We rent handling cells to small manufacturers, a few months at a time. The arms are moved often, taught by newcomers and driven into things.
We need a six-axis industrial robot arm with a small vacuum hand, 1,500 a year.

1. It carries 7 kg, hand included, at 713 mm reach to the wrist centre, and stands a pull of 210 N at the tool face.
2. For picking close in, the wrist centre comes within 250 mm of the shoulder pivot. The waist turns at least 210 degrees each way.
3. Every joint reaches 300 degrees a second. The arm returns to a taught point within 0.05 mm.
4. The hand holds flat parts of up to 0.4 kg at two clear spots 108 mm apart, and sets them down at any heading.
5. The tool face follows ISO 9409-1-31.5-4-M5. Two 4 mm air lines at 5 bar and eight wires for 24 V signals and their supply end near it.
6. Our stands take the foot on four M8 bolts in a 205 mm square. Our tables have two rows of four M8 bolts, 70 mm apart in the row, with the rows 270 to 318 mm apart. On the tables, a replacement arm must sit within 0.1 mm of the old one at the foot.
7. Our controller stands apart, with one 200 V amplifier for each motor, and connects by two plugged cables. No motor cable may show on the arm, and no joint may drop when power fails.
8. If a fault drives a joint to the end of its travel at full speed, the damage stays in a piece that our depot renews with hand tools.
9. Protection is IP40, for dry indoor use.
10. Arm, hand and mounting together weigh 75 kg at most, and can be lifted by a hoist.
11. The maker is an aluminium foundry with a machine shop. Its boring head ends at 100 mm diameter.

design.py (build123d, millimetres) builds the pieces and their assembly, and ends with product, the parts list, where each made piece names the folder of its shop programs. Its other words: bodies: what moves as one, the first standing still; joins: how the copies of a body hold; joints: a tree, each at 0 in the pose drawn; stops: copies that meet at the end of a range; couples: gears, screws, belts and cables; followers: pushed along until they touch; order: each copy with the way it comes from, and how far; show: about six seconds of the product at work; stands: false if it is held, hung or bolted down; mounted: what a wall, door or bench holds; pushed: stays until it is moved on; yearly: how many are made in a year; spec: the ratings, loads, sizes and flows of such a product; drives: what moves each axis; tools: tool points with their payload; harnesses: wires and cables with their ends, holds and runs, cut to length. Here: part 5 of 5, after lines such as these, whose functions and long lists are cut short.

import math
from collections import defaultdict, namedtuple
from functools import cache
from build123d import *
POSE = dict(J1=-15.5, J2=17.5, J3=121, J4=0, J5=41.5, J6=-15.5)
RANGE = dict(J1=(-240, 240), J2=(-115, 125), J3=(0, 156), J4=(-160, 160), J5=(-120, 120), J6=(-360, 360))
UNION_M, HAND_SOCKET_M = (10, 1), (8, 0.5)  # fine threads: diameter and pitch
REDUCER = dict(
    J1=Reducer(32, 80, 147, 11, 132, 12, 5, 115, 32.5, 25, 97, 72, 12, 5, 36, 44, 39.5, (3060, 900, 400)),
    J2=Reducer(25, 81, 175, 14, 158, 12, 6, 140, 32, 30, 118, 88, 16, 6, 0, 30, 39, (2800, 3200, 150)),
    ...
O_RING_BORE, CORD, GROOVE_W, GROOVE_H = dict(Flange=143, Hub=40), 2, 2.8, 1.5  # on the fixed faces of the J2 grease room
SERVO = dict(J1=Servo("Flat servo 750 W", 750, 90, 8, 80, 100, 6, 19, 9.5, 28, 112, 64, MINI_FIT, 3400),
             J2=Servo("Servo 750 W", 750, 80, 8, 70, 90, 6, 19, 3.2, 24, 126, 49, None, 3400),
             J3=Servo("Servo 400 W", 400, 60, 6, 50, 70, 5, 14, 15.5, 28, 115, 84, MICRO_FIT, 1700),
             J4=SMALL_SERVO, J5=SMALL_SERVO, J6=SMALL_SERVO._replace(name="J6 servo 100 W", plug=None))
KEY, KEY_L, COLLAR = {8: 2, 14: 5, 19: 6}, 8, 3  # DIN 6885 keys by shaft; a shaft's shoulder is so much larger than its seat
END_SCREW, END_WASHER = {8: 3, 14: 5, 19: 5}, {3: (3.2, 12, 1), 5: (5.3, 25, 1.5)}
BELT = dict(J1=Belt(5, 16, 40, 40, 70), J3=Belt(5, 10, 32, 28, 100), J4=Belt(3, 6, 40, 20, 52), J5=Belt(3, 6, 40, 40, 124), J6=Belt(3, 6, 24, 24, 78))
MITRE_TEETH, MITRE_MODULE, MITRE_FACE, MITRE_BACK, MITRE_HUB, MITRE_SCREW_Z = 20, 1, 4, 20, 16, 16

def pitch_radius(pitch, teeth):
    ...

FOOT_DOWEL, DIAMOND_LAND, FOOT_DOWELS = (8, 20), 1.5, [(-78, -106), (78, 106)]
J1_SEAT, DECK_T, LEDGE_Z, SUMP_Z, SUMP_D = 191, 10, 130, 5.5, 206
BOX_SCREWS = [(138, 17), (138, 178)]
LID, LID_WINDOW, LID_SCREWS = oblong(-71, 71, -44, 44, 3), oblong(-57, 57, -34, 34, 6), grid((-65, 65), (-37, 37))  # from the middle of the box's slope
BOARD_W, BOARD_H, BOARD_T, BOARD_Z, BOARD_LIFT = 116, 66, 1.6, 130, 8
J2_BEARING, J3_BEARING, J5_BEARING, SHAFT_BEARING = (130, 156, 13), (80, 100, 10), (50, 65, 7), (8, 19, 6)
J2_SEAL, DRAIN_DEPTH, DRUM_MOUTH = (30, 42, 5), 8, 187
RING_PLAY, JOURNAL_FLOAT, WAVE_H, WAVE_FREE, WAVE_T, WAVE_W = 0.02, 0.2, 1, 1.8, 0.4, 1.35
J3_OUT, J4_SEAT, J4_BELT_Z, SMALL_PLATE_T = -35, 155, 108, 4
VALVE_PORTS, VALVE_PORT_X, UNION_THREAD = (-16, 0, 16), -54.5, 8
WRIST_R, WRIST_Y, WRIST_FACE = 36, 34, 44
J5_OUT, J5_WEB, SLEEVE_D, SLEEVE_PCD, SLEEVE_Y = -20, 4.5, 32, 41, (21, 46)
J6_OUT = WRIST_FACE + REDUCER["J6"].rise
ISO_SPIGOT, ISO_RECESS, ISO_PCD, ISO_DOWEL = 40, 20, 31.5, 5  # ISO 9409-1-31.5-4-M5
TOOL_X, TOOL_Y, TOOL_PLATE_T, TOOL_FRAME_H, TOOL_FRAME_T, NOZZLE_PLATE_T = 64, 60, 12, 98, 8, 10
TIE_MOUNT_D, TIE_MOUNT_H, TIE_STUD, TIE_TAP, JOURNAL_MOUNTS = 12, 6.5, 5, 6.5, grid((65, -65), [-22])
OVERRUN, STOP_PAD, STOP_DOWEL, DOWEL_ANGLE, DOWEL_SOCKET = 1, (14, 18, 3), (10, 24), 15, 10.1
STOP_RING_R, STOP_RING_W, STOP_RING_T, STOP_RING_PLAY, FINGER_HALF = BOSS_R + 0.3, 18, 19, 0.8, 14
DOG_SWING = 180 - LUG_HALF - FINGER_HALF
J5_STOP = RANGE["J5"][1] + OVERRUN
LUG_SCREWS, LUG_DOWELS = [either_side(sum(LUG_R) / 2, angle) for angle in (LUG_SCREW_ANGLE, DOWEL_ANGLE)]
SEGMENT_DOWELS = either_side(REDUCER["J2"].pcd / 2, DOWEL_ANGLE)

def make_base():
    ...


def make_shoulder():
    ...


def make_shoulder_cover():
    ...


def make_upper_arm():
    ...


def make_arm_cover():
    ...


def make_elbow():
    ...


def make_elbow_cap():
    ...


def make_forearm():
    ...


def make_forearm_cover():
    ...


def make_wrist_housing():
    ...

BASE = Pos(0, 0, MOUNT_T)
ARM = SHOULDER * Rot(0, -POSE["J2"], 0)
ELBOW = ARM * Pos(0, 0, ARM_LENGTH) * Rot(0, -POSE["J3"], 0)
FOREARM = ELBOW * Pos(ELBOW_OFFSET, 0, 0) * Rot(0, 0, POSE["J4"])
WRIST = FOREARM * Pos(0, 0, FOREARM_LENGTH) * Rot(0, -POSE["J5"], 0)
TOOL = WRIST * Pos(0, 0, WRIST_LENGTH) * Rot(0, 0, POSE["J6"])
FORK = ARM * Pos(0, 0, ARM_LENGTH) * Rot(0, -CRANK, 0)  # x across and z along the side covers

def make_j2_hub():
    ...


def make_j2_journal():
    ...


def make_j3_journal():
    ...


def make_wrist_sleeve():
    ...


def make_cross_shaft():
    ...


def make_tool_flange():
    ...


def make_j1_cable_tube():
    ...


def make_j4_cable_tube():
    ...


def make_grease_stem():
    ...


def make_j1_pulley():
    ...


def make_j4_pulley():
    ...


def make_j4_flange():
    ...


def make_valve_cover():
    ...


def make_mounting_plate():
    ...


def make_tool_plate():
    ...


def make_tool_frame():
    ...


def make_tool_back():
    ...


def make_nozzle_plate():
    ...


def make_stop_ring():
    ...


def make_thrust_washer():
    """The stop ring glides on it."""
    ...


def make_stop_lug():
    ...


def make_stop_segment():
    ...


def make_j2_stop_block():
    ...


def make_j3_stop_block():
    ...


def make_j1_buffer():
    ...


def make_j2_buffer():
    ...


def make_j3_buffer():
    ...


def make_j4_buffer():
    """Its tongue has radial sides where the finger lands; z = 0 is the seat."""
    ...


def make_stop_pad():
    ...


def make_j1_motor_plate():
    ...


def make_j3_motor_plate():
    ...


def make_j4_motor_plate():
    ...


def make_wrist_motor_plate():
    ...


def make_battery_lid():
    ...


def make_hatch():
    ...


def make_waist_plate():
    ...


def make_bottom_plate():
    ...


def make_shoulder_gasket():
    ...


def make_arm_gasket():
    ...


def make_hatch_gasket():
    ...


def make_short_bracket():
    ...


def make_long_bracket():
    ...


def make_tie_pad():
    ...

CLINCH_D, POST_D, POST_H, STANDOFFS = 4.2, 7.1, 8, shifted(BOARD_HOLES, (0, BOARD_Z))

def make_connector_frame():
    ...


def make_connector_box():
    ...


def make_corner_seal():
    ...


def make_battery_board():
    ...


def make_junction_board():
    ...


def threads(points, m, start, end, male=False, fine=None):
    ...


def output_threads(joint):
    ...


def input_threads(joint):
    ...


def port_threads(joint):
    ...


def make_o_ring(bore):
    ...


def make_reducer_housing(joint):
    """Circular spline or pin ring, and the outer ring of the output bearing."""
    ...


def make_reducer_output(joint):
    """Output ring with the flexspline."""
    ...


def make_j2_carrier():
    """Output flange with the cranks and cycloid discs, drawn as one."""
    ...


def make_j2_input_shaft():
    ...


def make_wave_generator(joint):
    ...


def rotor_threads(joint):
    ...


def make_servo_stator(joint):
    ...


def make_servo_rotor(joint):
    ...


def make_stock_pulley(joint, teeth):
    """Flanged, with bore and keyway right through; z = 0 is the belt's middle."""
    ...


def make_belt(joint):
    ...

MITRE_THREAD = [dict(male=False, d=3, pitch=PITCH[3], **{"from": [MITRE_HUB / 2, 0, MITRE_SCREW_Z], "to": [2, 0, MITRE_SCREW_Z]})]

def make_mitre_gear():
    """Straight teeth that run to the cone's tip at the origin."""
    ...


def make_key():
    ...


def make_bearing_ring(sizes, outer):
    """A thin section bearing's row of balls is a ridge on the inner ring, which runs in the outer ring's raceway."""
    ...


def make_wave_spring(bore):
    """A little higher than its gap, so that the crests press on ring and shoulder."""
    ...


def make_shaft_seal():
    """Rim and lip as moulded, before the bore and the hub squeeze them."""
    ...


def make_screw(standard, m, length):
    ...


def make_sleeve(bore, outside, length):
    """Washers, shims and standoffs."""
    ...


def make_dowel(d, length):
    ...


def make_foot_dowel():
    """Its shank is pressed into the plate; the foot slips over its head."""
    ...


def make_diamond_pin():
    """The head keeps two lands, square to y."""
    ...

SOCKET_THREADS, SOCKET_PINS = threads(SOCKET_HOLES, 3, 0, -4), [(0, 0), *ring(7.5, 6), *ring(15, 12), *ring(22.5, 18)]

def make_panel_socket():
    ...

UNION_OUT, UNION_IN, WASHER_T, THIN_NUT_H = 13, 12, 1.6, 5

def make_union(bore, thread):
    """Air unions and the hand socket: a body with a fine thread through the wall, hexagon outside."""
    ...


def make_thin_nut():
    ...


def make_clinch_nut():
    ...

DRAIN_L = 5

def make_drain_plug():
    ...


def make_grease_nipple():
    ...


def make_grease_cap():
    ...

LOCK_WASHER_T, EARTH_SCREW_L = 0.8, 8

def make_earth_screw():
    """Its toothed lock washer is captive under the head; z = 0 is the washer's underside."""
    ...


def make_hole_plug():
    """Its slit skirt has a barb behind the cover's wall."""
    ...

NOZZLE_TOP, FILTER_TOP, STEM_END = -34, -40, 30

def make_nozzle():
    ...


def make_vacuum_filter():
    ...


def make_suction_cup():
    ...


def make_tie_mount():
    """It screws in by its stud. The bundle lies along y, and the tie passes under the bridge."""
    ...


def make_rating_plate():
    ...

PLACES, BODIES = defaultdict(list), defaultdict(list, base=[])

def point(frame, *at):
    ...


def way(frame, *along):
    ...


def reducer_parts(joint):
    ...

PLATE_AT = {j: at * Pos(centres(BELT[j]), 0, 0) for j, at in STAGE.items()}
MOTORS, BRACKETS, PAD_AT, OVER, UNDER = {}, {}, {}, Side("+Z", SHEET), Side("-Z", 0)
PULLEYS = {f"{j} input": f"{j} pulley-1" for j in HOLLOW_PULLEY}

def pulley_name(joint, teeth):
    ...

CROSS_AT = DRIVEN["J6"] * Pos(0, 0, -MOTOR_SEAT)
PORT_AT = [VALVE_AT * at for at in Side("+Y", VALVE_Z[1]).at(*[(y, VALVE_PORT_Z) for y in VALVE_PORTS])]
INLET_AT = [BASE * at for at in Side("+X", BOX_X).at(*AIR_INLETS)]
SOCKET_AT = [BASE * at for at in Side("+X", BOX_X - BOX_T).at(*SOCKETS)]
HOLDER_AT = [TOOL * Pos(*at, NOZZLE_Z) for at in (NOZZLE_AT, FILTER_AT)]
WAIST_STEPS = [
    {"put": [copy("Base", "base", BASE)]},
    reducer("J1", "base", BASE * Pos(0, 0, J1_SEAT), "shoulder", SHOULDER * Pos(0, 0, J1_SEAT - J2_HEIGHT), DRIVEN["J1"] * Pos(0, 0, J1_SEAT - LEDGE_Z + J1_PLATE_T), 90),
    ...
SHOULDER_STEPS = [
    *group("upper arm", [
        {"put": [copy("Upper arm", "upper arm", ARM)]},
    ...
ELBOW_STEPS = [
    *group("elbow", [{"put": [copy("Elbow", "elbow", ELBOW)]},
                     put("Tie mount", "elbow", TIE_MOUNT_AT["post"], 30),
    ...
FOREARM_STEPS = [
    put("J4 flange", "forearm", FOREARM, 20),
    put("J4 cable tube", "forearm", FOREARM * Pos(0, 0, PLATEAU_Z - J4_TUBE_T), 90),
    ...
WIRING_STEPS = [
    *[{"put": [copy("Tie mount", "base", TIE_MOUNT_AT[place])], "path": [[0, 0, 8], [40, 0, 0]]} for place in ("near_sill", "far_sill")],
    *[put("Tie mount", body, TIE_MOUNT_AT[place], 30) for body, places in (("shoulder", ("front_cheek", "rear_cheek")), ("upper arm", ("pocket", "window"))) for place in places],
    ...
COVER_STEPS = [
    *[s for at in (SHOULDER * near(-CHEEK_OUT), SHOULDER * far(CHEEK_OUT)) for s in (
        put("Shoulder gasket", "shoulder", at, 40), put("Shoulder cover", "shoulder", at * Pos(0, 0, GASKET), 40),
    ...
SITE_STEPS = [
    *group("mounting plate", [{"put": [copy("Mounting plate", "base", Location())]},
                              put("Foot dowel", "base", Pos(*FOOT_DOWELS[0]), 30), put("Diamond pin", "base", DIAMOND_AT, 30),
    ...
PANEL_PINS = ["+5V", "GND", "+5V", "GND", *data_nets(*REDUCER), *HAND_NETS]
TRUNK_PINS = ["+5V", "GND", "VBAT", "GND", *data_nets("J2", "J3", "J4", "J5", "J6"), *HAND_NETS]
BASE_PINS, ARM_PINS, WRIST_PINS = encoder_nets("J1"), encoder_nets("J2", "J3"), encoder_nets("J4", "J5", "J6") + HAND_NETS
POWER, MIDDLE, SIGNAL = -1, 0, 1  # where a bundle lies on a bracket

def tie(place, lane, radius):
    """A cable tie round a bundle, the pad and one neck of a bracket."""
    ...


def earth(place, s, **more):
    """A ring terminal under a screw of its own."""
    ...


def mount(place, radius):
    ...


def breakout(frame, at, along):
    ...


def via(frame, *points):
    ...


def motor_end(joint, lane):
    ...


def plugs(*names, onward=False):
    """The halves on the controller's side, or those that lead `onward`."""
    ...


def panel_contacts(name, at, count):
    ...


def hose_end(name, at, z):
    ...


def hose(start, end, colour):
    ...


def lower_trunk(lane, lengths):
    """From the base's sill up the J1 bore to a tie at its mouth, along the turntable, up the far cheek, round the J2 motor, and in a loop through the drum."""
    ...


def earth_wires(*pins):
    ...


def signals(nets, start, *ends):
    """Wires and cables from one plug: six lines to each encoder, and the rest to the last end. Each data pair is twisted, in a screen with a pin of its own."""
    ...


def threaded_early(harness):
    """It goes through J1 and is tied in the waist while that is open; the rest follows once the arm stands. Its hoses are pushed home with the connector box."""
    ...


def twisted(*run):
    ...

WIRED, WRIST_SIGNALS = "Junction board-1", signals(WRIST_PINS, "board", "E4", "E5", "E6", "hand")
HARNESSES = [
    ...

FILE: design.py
    {"name": "Box earth", "after": WIRED, "ends": {"frame": earth("frame", -1), "box": earth("box", 1)},
     "runs": [["frame", 150, *via(BASE, (145, 68, 38), (180, 68, 38)), "box"]], "wires": earth_wires("frame.1", "box.1")},
    {"name": "Panel signals", "after": WIRED,
     "ends": {"panel": panel_contacts("Signal socket-1", SOCKET_AT[1], len(PANEL_PINS)), "board": dict(board="Battery board-1", ref="J1")},
     "runs": [twisted("panel", 140, *via(BASE, (172, 44, 70), (172, 40, 115)), "board")], **signals(PANEL_PINS, "panel", "board")},
    {"name": "J1 encoder", "after": WIRED, "ends": {"board": dict(board="Battery board-1", ref="J2"), "E1": motor_end("J1", SIGNAL)},
     "runs": [twisted("board", 85, *via(BASE, (162, 14, 82)), "E1")], **signals(BASE_PINS, "board", "E1")},
    threaded_early({"name": "Trunk signals",
     "ends": {"low": dict(board="Battery board-1", ref="J3"), "high": dict(board="Junction board-1", ref="J1", fitted_in_place=True)},
     "holds": {"sill": mount("far_sill", 4), "waist": mount("rear_waist", 4), "cheek": mount("rear_cheek", 3.5), "drum": tie("drum", SIGNAL, 3.5), "arm": tie("arm", SIGNAL, 3.5)},
     "runs": [twisted("low", 145, *via(BASE, (160, 50, 90), (152, 52, 40)), "sill"), *lower_trunk(SIGNAL, (385, 175, 142, 245)),
              twisted("arm", 95, *via(FORK, (-32, 84, -163), (-5, 85, -148)), "high")],
     **signals(TRUNK_PINS, "low", "high")}),
    {"name": "Arm encoders", "after": WIRED,
     "ends": {"board": dict(board="Junction board-1", ref="J2"), **plugs("E2"), "E3": motor_end("J3", SIGNAL)},
     "holds": {"window": breakout(FORK, (38, 62, -160), (0, 1, 0))},
     "runs": [twisted("board", 55, *via(FORK, (30, 84, -148)), "window"), twisted("window", 125, *via(FORK, (38, 20, -175), (30, 5, -215)), "E3"),
              twisted("window", 121, *via(ARM, (74, 28, 160)), "E2")],
     **signals(ARM_PINS, "board", "E2", "E3")},
    # The tool's hoses hang in free loops, which bend on 17 at the least over half a turn of J6 each way. That gives the tool every heading; beyond it they kink.
    # They are tied to the far cover
    {"name": "Nozzle hose", "ends": {"arm": hose_end("Air union-3", PORT_AT[0], UNION_OUT), "tool": hose_end("Nozzle-1", HOLDER_AT[0], NOZZLE_TOP)},
     "holds": {"cover": mount("cover_high", 2)},
     "runs": [["arm", 190, *via(FOREARM, (-53, 34, 288), (-50, 60, 266), (-20, 70, 243), (15, 72, 247)), "cover", 570, *via(FOREARM, (70, 60, 375), (100, -20, 410), (50, -80, 460), (-40, -80, 450)), "tool"]],
     "cables": [hose("arm", "tool", "white")]},
    {"name": "Filter hose", "ends": {"arm": hose_end("Air union-4", PORT_AT[1], UNION_OUT), "tool": hose_end("Vacuum filter-1", HOLDER_AT[1], FILTER_TOP)},
     "holds": {"cover": mount("cover_low", 2)},
     "runs": [["arm", 116, *via(FOREARM, (-58, 14, 288), (-58, 42, 280), (-52, 66, 268)), "cover", 560, *via(FOREARM, (0, 78, 340), (20, 90, 440), (-10, 150, 480), (-70, 150, 420), (-80, 80, 385), (-105, 45, 415)), "tool"]],
     "cables": [hose("arm", "tool", "blue")]}]


def copies(name, piece):
    return [at * piece for at in PLACES[name]]


if __name__ == "__main__":
    assembly = Compound(children=[
        *copies("Base", make_base()),  # Base
        *copies("J1 reducer housing", make_reducer_housing("J1")),  # J1 reducer housing
        *copies("J1 flexspline", make_reducer_output("J1")),  # J1 flexspline
        *copies("J1 wave generator", make_wave_generator("J1")),  # J1 wave generator
        *copies("J1 pulley", make_j1_pulley()),  # J1 pulley
        *copies("J1 motor plate", make_j1_motor_plate()),  # J1 motor plate
        *copies("Flat servo 750 W stator", make_servo_stator("J1")),  # Flat servo 750 W stator
        *copies("Flat servo 750 W rotor", make_servo_rotor("J1")),  # Flat servo 750 W rotor
        *copies("Servo 750 W stator", make_servo_stator("J2")),  # Servo 750 W stator
        *copies("Servo 750 W rotor", make_servo_rotor("J2")),  # Servo 750 W rotor
        *copies("Pulley AT5 40T", make_stock_pulley("J1", BELT["J1"].driver)),  # Pulley AT5 40T
        *copies("End washer M5", make_sleeve(*END_WASHER[5])),  # End washer M5
        *copies("End washer M3", make_sleeve(*END_WASHER[3])),  # End washer M3
        *copies("J1 belt", make_belt("J1")),  # J1 belt
        *copies("Stop ring", make_stop_ring()),  # Stop ring
        *copies("Thrust washer", make_thrust_washer()),  # Thrust washer
        *copies("Stop lug", make_stop_lug()),  # Stop lug
        *copies("Stop segment", make_stop_segment()),  # Stop segment
        *copies("Stop pad", make_stop_pad()),  # Stop pad
        *copies("Stop dowel", make_dowel(*STOP_DOWEL)),  # Stop dowel
        *copies("J2 stop block", make_j2_stop_block()),  # J2 stop block
        *copies("J3 stop block", make_j3_stop_block()),  # J3 stop block
        *copies("J1 buffer", make_j1_buffer()),  # J1 buffer
        *copies("J2 buffer", make_j2_buffer()),  # J2 buffer
        *copies("J3 buffer", make_j3_buffer()),  # J3 buffer
        *copies("J4 buffer", make_j4_buffer()),  # J4 buffer
        *copies("Long bracket", make_long_bracket()),  # Long bracket
        *copies("Tie pad", make_tie_pad()),  # Tie pad
        *copies("Shoulder", make_shoulder()),  # Shoulder
        *copies("J1 cable tube", make_j1_cable_tube()),  # J1 cable tube
        *copies("Waist plate", make_waist_plate()),  # Waist plate
        *copies("Upper arm", make_upper_arm()),  # Upper arm
        *copies("Shaft seal", make_shaft_seal()),  # Shaft seal
        *copies("Flange O-ring", make_o_ring(O_RING_BORE["Flange"])),  # Flange O-ring
        *copies("J2 reducer housing", make_reducer_housing("J2")),  # J2 reducer housing
        *copies("J2 carrier", make_j2_carrier()),  # J2 carrier
        *copies("J2 input shaft", make_j2_input_shaft()),  # J2 input shaft
        *copies("Drain plug", make_drain_plug()),  # Drain plug
        *copies("J2 bearing outer", make_bearing_ring(J2_BEARING, outer=True)),  # J2 bearing outer
        *copies("J2 bearing inner", make_bearing_ring(J2_BEARING, outer=False)),  # J2 bearing inner
        *copies("Hub O-ring", make_o_ring(O_RING_BORE["Hub"])),  # Hub O-ring
        *copies("J2 hub", make_j2_hub()),  # J2 hub
        *copies("J2 wave spring", make_wave_spring(J2_BEARING[0])),  # J2 wave spring
        *copies("J2 journal", make_j2_journal()),  # J2 journal
        *copies("Grease stem", make_grease_stem()),  # Grease stem
        *copies("Grease nipple", make_grease_nipple()),  # Grease nipple
        *copies("Short bracket", make_short_bracket()),  # Short bracket
        *copies("Elbow", make_elbow()),  # Elbow
        *copies("J3 bearing outer", make_bearing_ring(J3_BEARING, outer=True)),  # J3 bearing outer
        *copies("J3 bearing inner", make_bearing_ring(J3_BEARING, outer=False)),  # J3 bearing inner
        *copies("J3 reducer housing", make_reducer_housing("J3")),  # J3 reducer housing
        *copies("J3 flexspline", make_reducer_output("J3")),  # J3 flexspline
        *copies("J3 wave generator", make_wave_generator("J3")),  # J3 wave generator
        *copies("J3 wave spring", make_wave_spring(J3_BEARING[0])),  # J3 wave spring
        *copies("J3 journal", make_j3_journal()),  # J3 journal
        *copies("J3 motor plate", make_j3_motor_plate()),  # J3 motor plate
        *copies("Servo 400 W stator", make_servo_stator("J3")),  # Servo 400 W stator
        *copies("Servo 400 W rotor", make_servo_rotor("J3")),  # Servo 400 W rotor
        *copies("Pulley AT5 28T", make_stock_pulley("J3", BELT["J3"].driver)),  # Pulley AT5 28T
        *copies("Pulley AT5 32T", make_stock_pulley("J3", BELT["J3"].driven)),  # Pulley AT5 32T
        *copies("J3 belt", make_belt("J3")),  # J3 belt
        *copies("J4 reducer housing", make_reducer_housing("J4")),  # J4 reducer housing
        *copies("J4 flexspline", make_reducer_output("J4")),  # J4 flexspline
        *copies("J4 wave generator", make_wave_generator("J4")),  # J4 wave generator
        *copies("J4 pulley", make_j4_pulley()),  # J4 pulley
        *copies("J4 motor plate", make_j4_motor_plate()),  # J4 motor plate
        *copies("Servo 100 W stator", make_servo_stator("J4")),  # Servo 100 W stator
        *copies("Servo 100 W rotor", make_servo_rotor("J4")),  # Servo 100 W rotor
        *copies("Pulley AT3 20T", make_stock_pulley("J4", BELT["J4"].driver)),  # Pulley AT3 20T
        *copies("J4 belt", make_belt("J4")),  # J4 belt
        *copies("J4 flange", make_j4_flange()),  # J4 flange
        *copies("J4 cable tube", make_j4_cable_tube()),  # J4 cable tube
        *copies("Forearm", make_forearm()),  # Forearm
        *copies("Wrist housing", make_wrist_housing()),  # Wrist housing
        *copies("J5 reducer housing", make_reducer_housing("J5")),  # J5 reducer housing
        *copies("J5 flexspline", make_reducer_output("J5")),  # J5 flexspline
        *copies("J5 wave generator", make_wave_generator("J5")),  # J5 wave generator
        *copies("J5 bearing outer", make_bearing_ring(J5_BEARING, outer=True)),  # J5 bearing outer
        *copies("J5 bearing inner", make_bearing_ring(J5_BEARING, outer=False)),  # J5 bearing inner
        *copies("J5 wave spring", make_wave_spring(J5_BEARING[0])),  # J5 wave spring
        *copies("Wrist sleeve", make_wrist_sleeve()),  # Wrist sleeve
        *copies("Shaft bearing outer", make_bearing_ring(SHAFT_BEARING, outer=True)),  # Shaft bearing outer
        *copies("Shaft bearing inner", make_bearing_ring(SHAFT_BEARING, outer=False)),  # Shaft bearing inner
        *copies("Cross shaft", make_cross_shaft()),  # Cross shaft
        *copies("Shim", make_sleeve(8.05, 11, SLEEVE_Y[0] - MITRE_BACK)),  # Shim
        *copies("Mitre gear", make_mitre_gear()),  # Mitre gear
        *copies("Key", make_key()),  # Key
        *copies("J6 reducer housing", make_reducer_housing("J6")),  # J6 reducer housing
        *copies("J6 flexspline", make_reducer_output("J6")),  # J6 flexspline
        *copies("J6 wave generator", make_wave_generator("J6")),  # J6 wave generator
        *copies("Tool flange", make_tool_flange()),  # Tool flange
        *copies("Wrist motor plate", make_wrist_motor_plate()),  # Wrist motor plate
        *copies("Pulley AT3 40T", make_stock_pulley("J5", BELT["J5"].driver)),  # Pulley AT3 40T
        *copies("Pulley AT3 24T", make_stock_pulley("J6", BELT["J6"].driver)),  # Pulley AT3 24T
        *copies("J5 belt", make_belt("J5")),  # J5 belt
        *copies("J6 servo 100 W stator", make_servo_stator("J6")),  # J6 servo 100 W stator
        *copies("J6 servo 100 W rotor", make_servo_rotor("J6")),  # J6 servo 100 W rotor
        *copies("J6 belt", make_belt("J6")),  # J6 belt
        *copies("Tie mount", make_tie_mount()),  # Tie mount
        *copies("Connector frame", make_connector_frame()),  # Connector frame
        *copies("Clinch nut", make_clinch_nut()),  # Clinch nut
        *copies("Standoff", make_sleeve(3, CLINCH_D, BOARD_LIFT)),  # Standoff
        *copies("Earth screw", make_earth_screw()),  # Earth screw
        *copies("Battery board", make_battery_board()),  # Battery board
        *copies("Junction board", make_junction_board()),  # Junction board
        *copies("Connector box", make_connector_box()),  # Connector box
        *copies("Corner seal", make_corner_seal()),  # Corner seal
        *copies("Earth post", make_sleeve(4, POST_D, POST_H)),  # Earth post
        *copies("Power socket", make_panel_socket()),  # Power socket
        *copies("Signal socket", make_panel_socket()),  # Signal socket
        *copies("Air union", make_union(2.5, UNION_M)),  # Air union
        *copies("Thin nut", make_thin_nut()),  # Thin nut
        *copies("Valve cover", make_valve_cover()),  # Valve cover
        *copies("Hand socket", make_union(0, HAND_SOCKET_M)),  # Hand socket
        *copies("Shoulder gasket", make_shoulder_gasket()),  # Shoulder gasket
        *copies("Shoulder cover", make_shoulder_cover()),  # Shoulder cover
        *copies("Grease cap", make_grease_cap()),  # Grease cap
        *copies("Hole plug", make_hole_plug()),  # Hole plug
        *copies("Arm gasket", make_arm_gasket()),  # Arm gasket
        *copies("Arm cover", make_arm_cover()),  # Arm cover
        *copies("Hatch gasket", make_hatch_gasket()),  # Hatch gasket
        *copies("Hatch", make_hatch()),  # Hatch
        *copies("Elbow cap", make_elbow_cap()),  # Elbow cap
        *copies("Forearm cover", make_forearm_cover()),  # Forearm cover
        *copies("Battery lid", make_battery_lid()),  # Battery lid
        *copies("Rating plate", make_rating_plate()),  # Rating plate
        *copies("Bottom plate", make_bottom_plate()),  # Bottom plate
        *copies("Mounting plate", make_mounting_plate()),  # Mounting plate
        *copies("Washer", make_sleeve(8.4, 16, WASHER_T)),  # Washer
        *copies("Dowel", make_dowel(ISO_DOWEL, 12)),  # Dowel
        *copies("Foot dowel", make_foot_dowel()),  # Foot dowel
        *copies("Diamond pin", make_diamond_pin()),  # Diamond pin
        *copies("Tool plate", make_tool_plate()),  # Tool plate
        *copies("Tool frame", make_tool_frame()),  # Tool frame
        *copies("Tool back", make_tool_back()),  # Tool back
        *copies("Nozzle plate", make_nozzle_plate()),  # Nozzle plate
        *copies("Nozzle", make_nozzle()),  # Nozzle
        *copies("Vacuum filter", make_vacuum_filter()),  # Vacuum filter
        *copies("Suction cup", make_suction_cup()),  # Suction cup
        *copies("Button M3x6", make_screw("ISO7380", 3, 6)),  # Button M3x6
        *copies("Button M3x8", make_screw("ISO7380", 3, 8)),  # Button M3x8
        *copies("Button M4x6", make_screw("ISO7380", 4, 6)),  # Button M4x6
        *copies("Button M4x8", make_screw("ISO7380", 4, 8)),  # Button M4x8
        *copies("Button M5x12", make_screw("ISO7380", 5, 12)),  # Button M5x12
        *copies("Screw M3x8", make_screw("ISO4762", 3, 8)),  # Screw M3x8
        *copies("Screw M3x10", make_screw("ISO4762", 3, 10)),  # Screw M3x10
        *copies("Screw M3x14", make_screw("ISO4762", 3, 14)),  # Screw M3x14
        *copies("Screw M3x16", make_screw("ISO4762", 3, 16)),  # Screw M3x16
        *copies("Screw M3x20", make_screw("ISO4762", 3, 20)),  # Screw M3x20
        *copies("Screw M3x22", make_screw("ISO4762", 3, 22)),  # Screw M3x22
        *copies("Screw M4x10", make_screw("ISO4762", 4, 10)),  # Screw M4x10
        *copies("Screw M4x12", make_screw("ISO4762", 4, 12)),  # Screw M4x12
        *copies("Screw M4x16", make_screw("ISO4762", 4, 16)),  # Screw M4x16
        *copies("Screw M4x20", make_screw("ISO4762", 4, 20)),  # Screw M4x20
        *copies("Screw M4x40", make_screw("ISO4762", 4, 40)),  # Screw M4x40
        *copies("Screw M5x12", make_screw("ISO4762", 5, 12)),  # Screw M5x12
        *copies("Screw M5x16", make_screw("ISO4762", 5, 16)),  # Screw M5x16
        *copies("Screw M5x20", make_screw("ISO4762", 5, 20)),  # Screw M5x20
        *copies("Screw M6x14", make_screw("ISO4762", 6, 14)),  # Screw M6x14
        *copies("Screw M6x16", make_screw("ISO4762", 6, 16)),  # Screw M6x16
        *copies("Screw M6x20", make_screw("ISO4762", 6, 20)),  # Screw M6x20
        *copies("Screw M6x35", make_screw("ISO4762", 6, 35)),  # Screw M6x35
        *copies("Screw M8x12", make_screw("ISO4762", 8, 12)),  # Screw M8x12
        *copies("Screw M8x30", make_screw("ISO4762", 8, 30)),  # Screw M8x30
        *copies("Set screw M3x4", make_screw("ISO4026", 3, 4)),  # Set screw M3x4
        *copies("Set screw M4x6", make_screw("ISO4026", 4, 6)),  # Set screw M4x6
    ])

# ================================================================ the product
PAINT, DARK, BAR, CAST = "#d9d9d3 paint", "#3a2632 anodised", "aluminium 6061-T6", "aluminium A356"


def made(material, finish, *names):
    return {name: dict(folder=name.lower().replace(" ", "_"), material=material, finish=finish) for name in names}


def bought(name, material, finish, grams, **more):
    return dict(bought=name, material=material, finish=finish, grams=grams, **more)


def reducer_pieces(joint):
    unit = REDUCER[joint]
    if joint == "J2":
        name = f"cycloidal reducer, two-stage unit {unit.size}, {unit.ratio} to 1, 245 N m, output to 100 rpm, with main bearing and seal, built to order"
    elif unit.bore:
        name = f"strain wave reducer, hollow unit {unit.size}, {unit.ratio} to 1, with crossed roller bearing, seals and grease ports, bore {unit.bore}"
    else:
        name = f"strain wave reducer, high-torque unit {unit.size}, {unit.ratio} to 1, with crossed roller bearing, input shaft in two ball bearings, and seals, built to order"
    finishes = "grey steel" if unit.pcd else PAINT, "bright steel", "bright steel"
    holes = port_threads(joint), output_threads(joint), input_threads(joint)
    return {part: bought(name, material, finish, grams, threads=tapped_holes) for part, material, finish, grams, tapped_holes
            in zip(reducer_parts(joint), ("alloy steel", "bearing steel", "alloy steel"), finishes, unit.grams, holes)}


def servo_pieces(joint):
    m = SERVO[joint]
    name = f"AC servo motor 200 V {m.watts} W, {m.square} square, 3000 rpm rated, 6000 top, with short keyed shaft, 24 V spring brake, absolute encoder and {'sockets' if m.plug else 'leads'}"
    return {f"{m.name} stator": bought(name, "steel", "black paint", 0.8 * m.grams),
            f"{m.name} rotor": bought(name, "steel", "bright steel", 0.2 * m.grams, threads=rotor_threads(joint))}


def belt_pieces(joint):
    b, bore = BELT[joint], SERVO[joint].shaft
    length = b.pitch * b.teeth
    return {f"{joint} belt": bought(f"timing belt AT{b.pitch}, {b.width} wide, endless, {length} long, {b.teeth} teeth", "rubber", "black rubber",
                                    round(length * b.width * b.pitch / 1370, 1), flexible=True),
            **{pulley_name(joint, teeth): bought(f"timing pulley AT{b.pitch}, {teeth} teeth, {b.width} mm belt, through bore {bore} with keyway", "aluminium 7075",
                                                 "aluminium", round(pitch_radius(b.pitch, teeth) ** 2 * (b.width + 2.6) / 145)) for teeth in (b.driver, b.driven)}}


def body_thread(m, pitch):
    return threads([(0, 0)], m, 0, -UNION_THREAD, True, pitch)


def bearing_pieces(name, sizes, grams):
    sold_as = "thin section ball bearing {}x{}x{}, sealed, clearance C4".format(*sizes)
    return {f"{name} {part}": bought(sold_as, "bearing steel", "bright steel", share * grams) for part, share in (("outer", 0.7), ("inner", 0.3))}

def wave_spring_piece(bore):
    sold_as = f"wave spring washer for a {bore} mm shaft, {WAVE_W} x {WAVE_T}, {WAVE_FREE} high when free, made to order"
    return bought(sold_as, "spring steel", "bright steel", round(bore / 75, 1), flexible=True)


def hinge(name, on, moves, frame, axis=(0, 0, 1)):
    # The controller keeps each axis in its range; J1 to J5 have buffered stops just beyond it.
    travel = dict(range=[end - POSE[name] for end in RANGE[name]]) if name in RANGE else {}
    return dict(name=name, type="hinge", on=on, moves=moves, at=point(frame, 0, 0, 0), axis=way(frame, *axis), **travel)


# Cap screws are class 12.9 with a zinc flake coat, and all screws but the earth screws go in with thread locker, which has no entry here
STANDARD = {"Screw": "ISO4762", "Button": "ISO7380", "Set screw": "ISO4026"}
# Rated and peak N m: the motor's torque x ratio x 0.7 (0.8 for the cycloidal gear; 0.95 for a belt or the mitre pair), or the reducer's limit where that is less;
# then degrees a second. At these speeds the strain wave gears' inputs turn at, and may turn at: J1 4800 (4800), J3 5250 (5600), J4 2810 (6500),
# J5 6000 (7300), J6 6000 (8500) rpm. J2's output turns at 67 rpm. The wrist's allowed loads are 16.2 N m on J4 and J5, and 6.86 on J6.
RATING = dict(J1=(118, 304, 360), J2=(154, 460, 401), J3=(63, 137, 450), J4=(21, 56, 337), J5=(16.9, 43, 450), J6=(7, 23, 720))

product = {
    "name": "Six-axis industrial robot arm, 7 kg, 713 mm reach",
    "yearly": 1500,
    "pieces": {
        # The foundry heat-treats the castings to T6 before they are machined, which has no step of its own here
        **made(CAST, PAINT, "Base", "Shoulder", "Upper arm", "Elbow", "Forearm", "Wrist housing", "Shoulder cover", "Arm cover", "Elbow cap", "Forearm cover"),
        **made(BAR, "aluminium", "Wrist sleeve", "J1 pulley", "J4 pulley", "Mounting plate"),
        **made(BAR, PAINT, "J4 flange", "Valve cover"),
        **made(BAR, DARK, "Tool plate", "Tool frame", "Tool back", "Nozzle plate"),
        **made("steel C45", "blackened steel", "J2 hub", "J2 journal", "J3 journal"),
        **made("steel C45", "nickel", "Tool flange"),
        **made("alloy steel 42CrMo4", "bright steel", "Cross shaft"),
        **made("alloy steel 42CrMo4", "blackened steel", "J2 stop block", "J3 stop block"),
        **made("brass C360", "brass", "Grease stem"),
        **made("acetal (POM)", "white plastic", "J1 cable tube", "J4 cable tube", "Thrust washer", "J1 buffer", "J2 buffer", "J3 buffer", "J4 buffer"),
        **made("mild steel S235", "zinc steel", "J1 motor plate", "J3 motor plate", "J4 motor plate", "Wrist motor plate", "Stop ring", "Stop lug", "Stop segment"),
        **made("steel DC01", "zinc steel", "Short bracket", "Long bracket", "Connector frame", "Bottom plate"),
        **made("steel DC01", PAINT, "Hatch", "Waist plate"),
        **made("steel DC01", "#26272e paint", "Connector box", "Battery lid"),
        **made("rubber NBR", "grey rubber", "Shoulder gasket", "Arm gasket", "Hatch gasket", "Tie pad", "Stop pad"),
        **made("foam", "grey rubber", "Corner seal"),
        **made("FR4", "green", "Battery board", "Junction board"),
        **{name: entry for joint in REDUCER for name, entry in reducer_pieces(joint).items()},
        **{name: entry for joint in SERVO for name, entry in servo_pieces(joint).items()},
        **{name: entry for joint in BELT for name, entry in belt_pieces(joint).items()},
        **bearing_pieces("J2 bearing", J2_BEARING, 420), **bearing_pieces("J3 bearing", J3_BEARING, 150), **bearing_pieces("J5 bearing", J5_BEARING, 50),
        "Shaft bearing outer": {"bought": "BEARING 698"}, "Shaft bearing inner": {"bought": "BEARING 698"},  # the sealed type
        **{f"{joint} wave spring": wave_spring_piece(sizes[0]) for joint, sizes in dict(J2=J2_BEARING, J3=J3_BEARING, J5=J5_BEARING).items()},
        "Shim": bought("inner ring shim 8 x 11 x 1, chosen in steps of 0.05", "steel", "bright steel", 0.4),
        **{f"{face} O-ring": {"bought": f"ORING {bore}x{CORD}"} for face, bore in O_RING_BORE.items()},
        "Drain plug": bought("hexagon socket screw plug M6, headless, precoated with sealant", "steel", "zinc steel", 1, threads=threads([(0, 0)], 6, 0, -DRAIN_L, True)),
        "Shaft seal": bought("rotary shaft seal {} x {} x {}, type A, FKM".format(*J2_SEAL), "rubber", "black rubber", 16),
        "Mitre gear": bought("mitre bevel gear, module 1, 20 teeth, hardened, bore 8 with keyway", "alloy steel", "blackened steel", 18, threads=MITRE_THREAD),
        "Key": bought(f"parallel key DIN 6885 A {KEY[8]} x {KEY[8]} x {KEY_L}", "steel C45", "bright steel", 0.25),
        **{f"End washer M{m}": bought("large washer {} x {} x {}".format(*sizes), "steel", "zinc steel", round(sizes[1] ** 2 * sizes[2] / 170, 1)) for m, sizes in END_WASHER.items()},
        "Stop dowel": bought("hardened dowel pin ISO 8734 {} x {}".format(*STOP_DOWEL), "bearing steel", "bright steel", 15),
        "Foot dowel": bought("hardened locating pin {} x {}, shank m6, round head e7".format(*FOOT_DOWEL), "bearing steel", "bright steel", 8),
        "Diamond pin": bought("hardened locating pin {} x {}, shank m6, diamond head e7".format(*FOOT_DOWEL), "bearing steel", "bright steel", 7),
        "Power socket": bought("circular panel socket, 37 pins, 250 V 13 A, key A", "aluminium", "nickel", 60, threads=SOCKET_THREADS),
        "Signal socket": bought("circular panel socket, 37 pins, 60 V 3 A, key B", "aluminium", "nickel", 55, threads=SOCKET_THREADS),
        "Hand socket": bought("M8 panel socket, 8 pins, 30 V 1.5 A, front mount M8x0.5, with leads", "brass", "black plastic", 7, threads=body_thread(*HAND_SOCKET_M)),
        "Air union": bought("push-in bulkhead union M10x1 for 4 mm hose", "brass", "nickel", 11, threads=body_thread(*UNION_M)),
        "Grease nipple": bought("grease nipple DIN 71412 A M6", "steel", "zinc steel", 3, threads=threads([(0, 0)], 6, 0, -5, True)),
        "Grease cap": bought("grease nipple cap", "rubber", "#e0bd1e plastic", 1),
        "Hole plug": bought("hole plug 20", "LDPE", "#d9d9d3 plastic", 1),
        "Nozzle": bought("suction cup holder M8 with 4 mm push-in port", "brass", "nickel", 25, threads=threads([(0, 0)], 8, 0, NOZZLE_PLATE_T, True)),
        "Vacuum filter": bought("suction cup holder M8 with vacuum filter and 4 mm push-in port", "PA6", "black plastic", 45, threads=threads([(0, 0)], 8, 0, NOZZLE_PLATE_T, True)),
        "Suction cup": bought("suction cup 15", "silicone", "#d9a520 plastic", 1),
        "Tie mount": bought("screw-in cable tie mount with steel stud M4", "PA6", "white plastic", 1, threads=threads([(0, 0)], 4, 0, -TIE_STUD, True)),
        "Rating plate": bought("self-adhesive rating label 62 x 40", "PET", "#c8c8c8 plastic", 1),
        "Earth screw": bought("earthing screw M4x8 with captive toothed lock washer", "steel", "zinc steel", 1.5,
                              threads=threads([(0, 0)], 4, 0, LOCK_WASHER_T - EARTH_SCREW_L, True)),
        "Washer": {"bought": "ISO7089 M8"}, "Thin nut": {"bought": "ISO4035 M10x1"}, "Dowel": {"bought": "ISO2338 5x12"}, "Standoff": {"bought": "STANDOFF M3x8"},
        "Earth post": {"bought": "STANDOFF M4x8"}, "Clinch nut": {"bought": "CLINCH M3"},
        **{name: {"bought": f"{STANDARD[kind]} {size}", "finish": "zinc steel"} for name in list(PLACES) for kind, _, size in [name.rpartition(" ")] if kind in STANDARD}},
    "bodies": dict(BODIES),
    "joins": [
        *[[a, b, "press"] for a, b in (
            ("J2 bearing outer-1", "Upper arm-1"), ("J3 bearing outer-1", "Elbow-1"), ("J5 bearing outer-1", "Forearm-1"),
            ("Shaft bearing outer-1", "Wrist sleeve-1"), ("Shaft bearing outer-2", "Wrist sleeve-1"), ("Shaft seal-1", "Upper arm-1"),
            ("Grease stem-1", "J2 hub-1"), ("J4 cable tube-1", "J4 flange-1"), ("Dowel-1", "Tool flange-1"),
            ("Foot dowel-1", "Mounting plate-1"), ("Diamond pin-1", "Mounting plate-1"))],
        *[[f"Stop dowel-{k}", stop, "press"] for k, stop in enumerate(len(LUG_DOWELS) * ["Stop lug-1"] + len(SEGMENT_DOWELS) * ["Stop segment-1"], 1)],
        *[[a, b, "snap"] for a, b in (
            ("Grease cap-1", "Grease nipple-2"), ("Suction cup-1", "Nozzle-1"), ("Suction cup-2", "Vacuum filter-1"))],
        *[[f"Hole plug-{k}", wall, "snap"] for k, wall in enumerate(("Shoulder cover-2", "Base-1", "Base-1", "Elbow-1", "Elbow-1"), 1)],
        # Self-clinching parts hold by the sheet that flows into their undercut, not by interference
        *[[f"Standoff-{k + 1}", "Connector frame-1", "press"] for k in range(len(STANDOFFS))],
        *[[f"Clinch nut-{k}", sheet, "press"] for k, sheet in enumerate(2 * len(BOX_SCREWS) * ["Connector frame-1"] + len(LID_SCREWS) * ["Connector box-1"], 1)],
        ["Earth post-1", "Connector box-1", "press"],
        *[[f"Tie pad-{k}", name, "glue"] for k, name in enumerate(BRACKETS.values(), 1)],
        *[[a, b, "glue"] for k in (1, 2) for a, b in ((f"Stop pad-{k}", "Forearm-1"), (f"Corner seal-{k}", "Connector box-1"))],
        ["Rating plate-1", "Base-1", "glue"]],
    "joints": [
        hinge("J1", "base", "shoulder", BASE * Pos(0, 0, J1_SEAT)), hinge("J2", "shoulder", "upper arm", ARM, (0, -1, 0)),
        hinge("J3", "upper arm", "elbow", ELBOW, (0, -1, 0)), hinge("J4", "elbow", "forearm", FOREARM * Pos(0, 0, J4_SEAT)),
        hinge("J5", "forearm", "wrist", WRIST, (0, -1, 0)), hinge("J6", "wrist", "flange", WRIST * Pos(0, 0, J6_OUT)),
        *[hinge(f"{j} input", on, f"{j} input", PLACES[reducer_parts(j)[2]][0])
          for j, on in zip(REDUCER, ("base", "upper arm", "upper arm", "elbow", "forearm", "wrist"))],
        *[hinge(f"{j} rotor", on, f"{j} rotor", PLATE_AT[j]) for j, on in zip(BELT, ("base", "upper arm", "elbow", "forearm", "forearm"))],
        hinge("cross shaft", "wrist", "cross shaft", CROSS_AT * Pos(0, 0, WRIST_Y)),
        {**hinge("J1 dog", "shoulder", "J1 dog", PLACES["Stop ring"][0] * Pos(0, 0, STOP_RING_T / 2)), "range": [-DOG_SWING, DOG_SWING]}],
    "followers": [{"joint": "J1 dog", "between": ["Stop ring-1", "J1 buffer-1", "J1 buffer-2"], "pushed": True}],
    "stops": [dict(joint=joint, at=at - POSE.get(joint, 0), between=pair) for joint, at, *pair in (
        ("J1 dog", DOG_SWING, "Stop ring-1", "Stop lug-1"), ("J1 dog", -DOG_SWING, "Stop ring-1", "Stop lug-1"),
        ("J2", RANGE["J2"][1] + OVERRUN, "Stop segment-1", "J2 buffer-1"), ("J2", RANGE["J2"][0] - OVERRUN, "Stop segment-1", "J2 buffer-2"),
        ("J3", RANGE["J3"][0] - OVERRUN, "Elbow-1", "J3 buffer-2"), ("J3", RANGE["J3"][1] + OVERRUN, "Elbow-1", "J3 buffer-1"),
        ("J4", RANGE["J4"][0] - OVERRUN, "J4 flange-1", "J4 buffer-1"), ("J4", RANGE["J4"][1] + OVERRUN, "J4 flange-1", "J4 buffer-1"),
        ("J5", -J5_STOP, "J6 reducer housing-1", "Stop pad-1"), ("J5", J5_STOP, "J6 reducer housing-1", "Stop pad-2"))],
    "couples": [
        *[dict(follows=f"{j} input", drive=j, ratio=unit.ratio * (1 if j in ("J2", "J3", "J5") else -1), unit=True,
               between=[f"{reducer_parts(j)[k]}-1" for k in (2, 0 if j == "J2" else 1)]) for j, unit in REDUCER.items()],
        dict(follows="cross shaft", drive="J6 input", ratio=-1, between=["Mitre gear-1", "Mitre gear-2"]),
        *[dict(follows=f"{j} rotor", drive=driven, belt=f"{j} belt-1", between=[PULLEYS[f"{j} rotor"], PULLEYS[driven]])
          for j in BELT for driven in ["cross shaft" if j == "J6" else f"{j} input"]]],
    "drives": [dict(joint=j, by=MOTORS[j], rated=rated, peak=peak, speed=speed, brake=True, **({"with": "J5"} if j == "J6" else {}))
               for j, (rated, peak, speed) in RATING.items()],
    "tools": [{"on": "Tool flange-1", "at": point(TOOL, 0, 0, 0), "payload_kg": 7}],
    "order": WAIST_STEPS + SHOULDER_STEPS + ELBOW_STEPS + FOREARM_STEPS + WIRING_STEPS + COVER_STEPS + SITE_STEPS,
    "harnesses": HARNESSES,
    "show": [
        {"move": dict(J2=20, J3=-3, J5=-17), "seconds": 0.8},
        {"move": dict(J2=-10, J3=-15, J5=25), "seconds": 0.8},
        {"move": dict(J1=60, J2=-25, J3=-45, J4=90, J5=20, J6=180), "seconds": 1.4},
        {"move": dict(J1=110, J2=5, J3=-85, J4=0, J5=-10, J6=90), "seconds": 1.1},
        {"move": dict(J2=36, J3=-45, J5=9), "seconds": 0.9},
        {"move": dict(J1=0, J2=0, J3=0, J5=0, J6=0), "seconds": 1.4}],
    "stands": False,
    "mounted": ["Mounting plate-1"],
    "spec": {"grams": 68000,  # the arm's 65 kg, with the mounting plate and the tool
             "volts": 200, "watts": sum(motor.watts for motor in SERVO.values()), "ip": 40, "mates": [["Tool flange-1", "PCD 31.5"], ["Base-1", "holes 205"]],
             "loads": [{"on": "Tool flange-1", "newtons": 210, "way": [0, 0, -1], "at": point(TOOL, 0, 0, 0)}],  # the payload at 3 g
             "flows": [{"of": "air", "bar": 5, "in": point(inlet, 0, 0, UNION_OUT - 1), "out": point(holder, 0, 0, STEM_END + 1), "bore": 2}
                       for inlet, holder in zip(INLET_AT, HOLDER_AT)]},
}
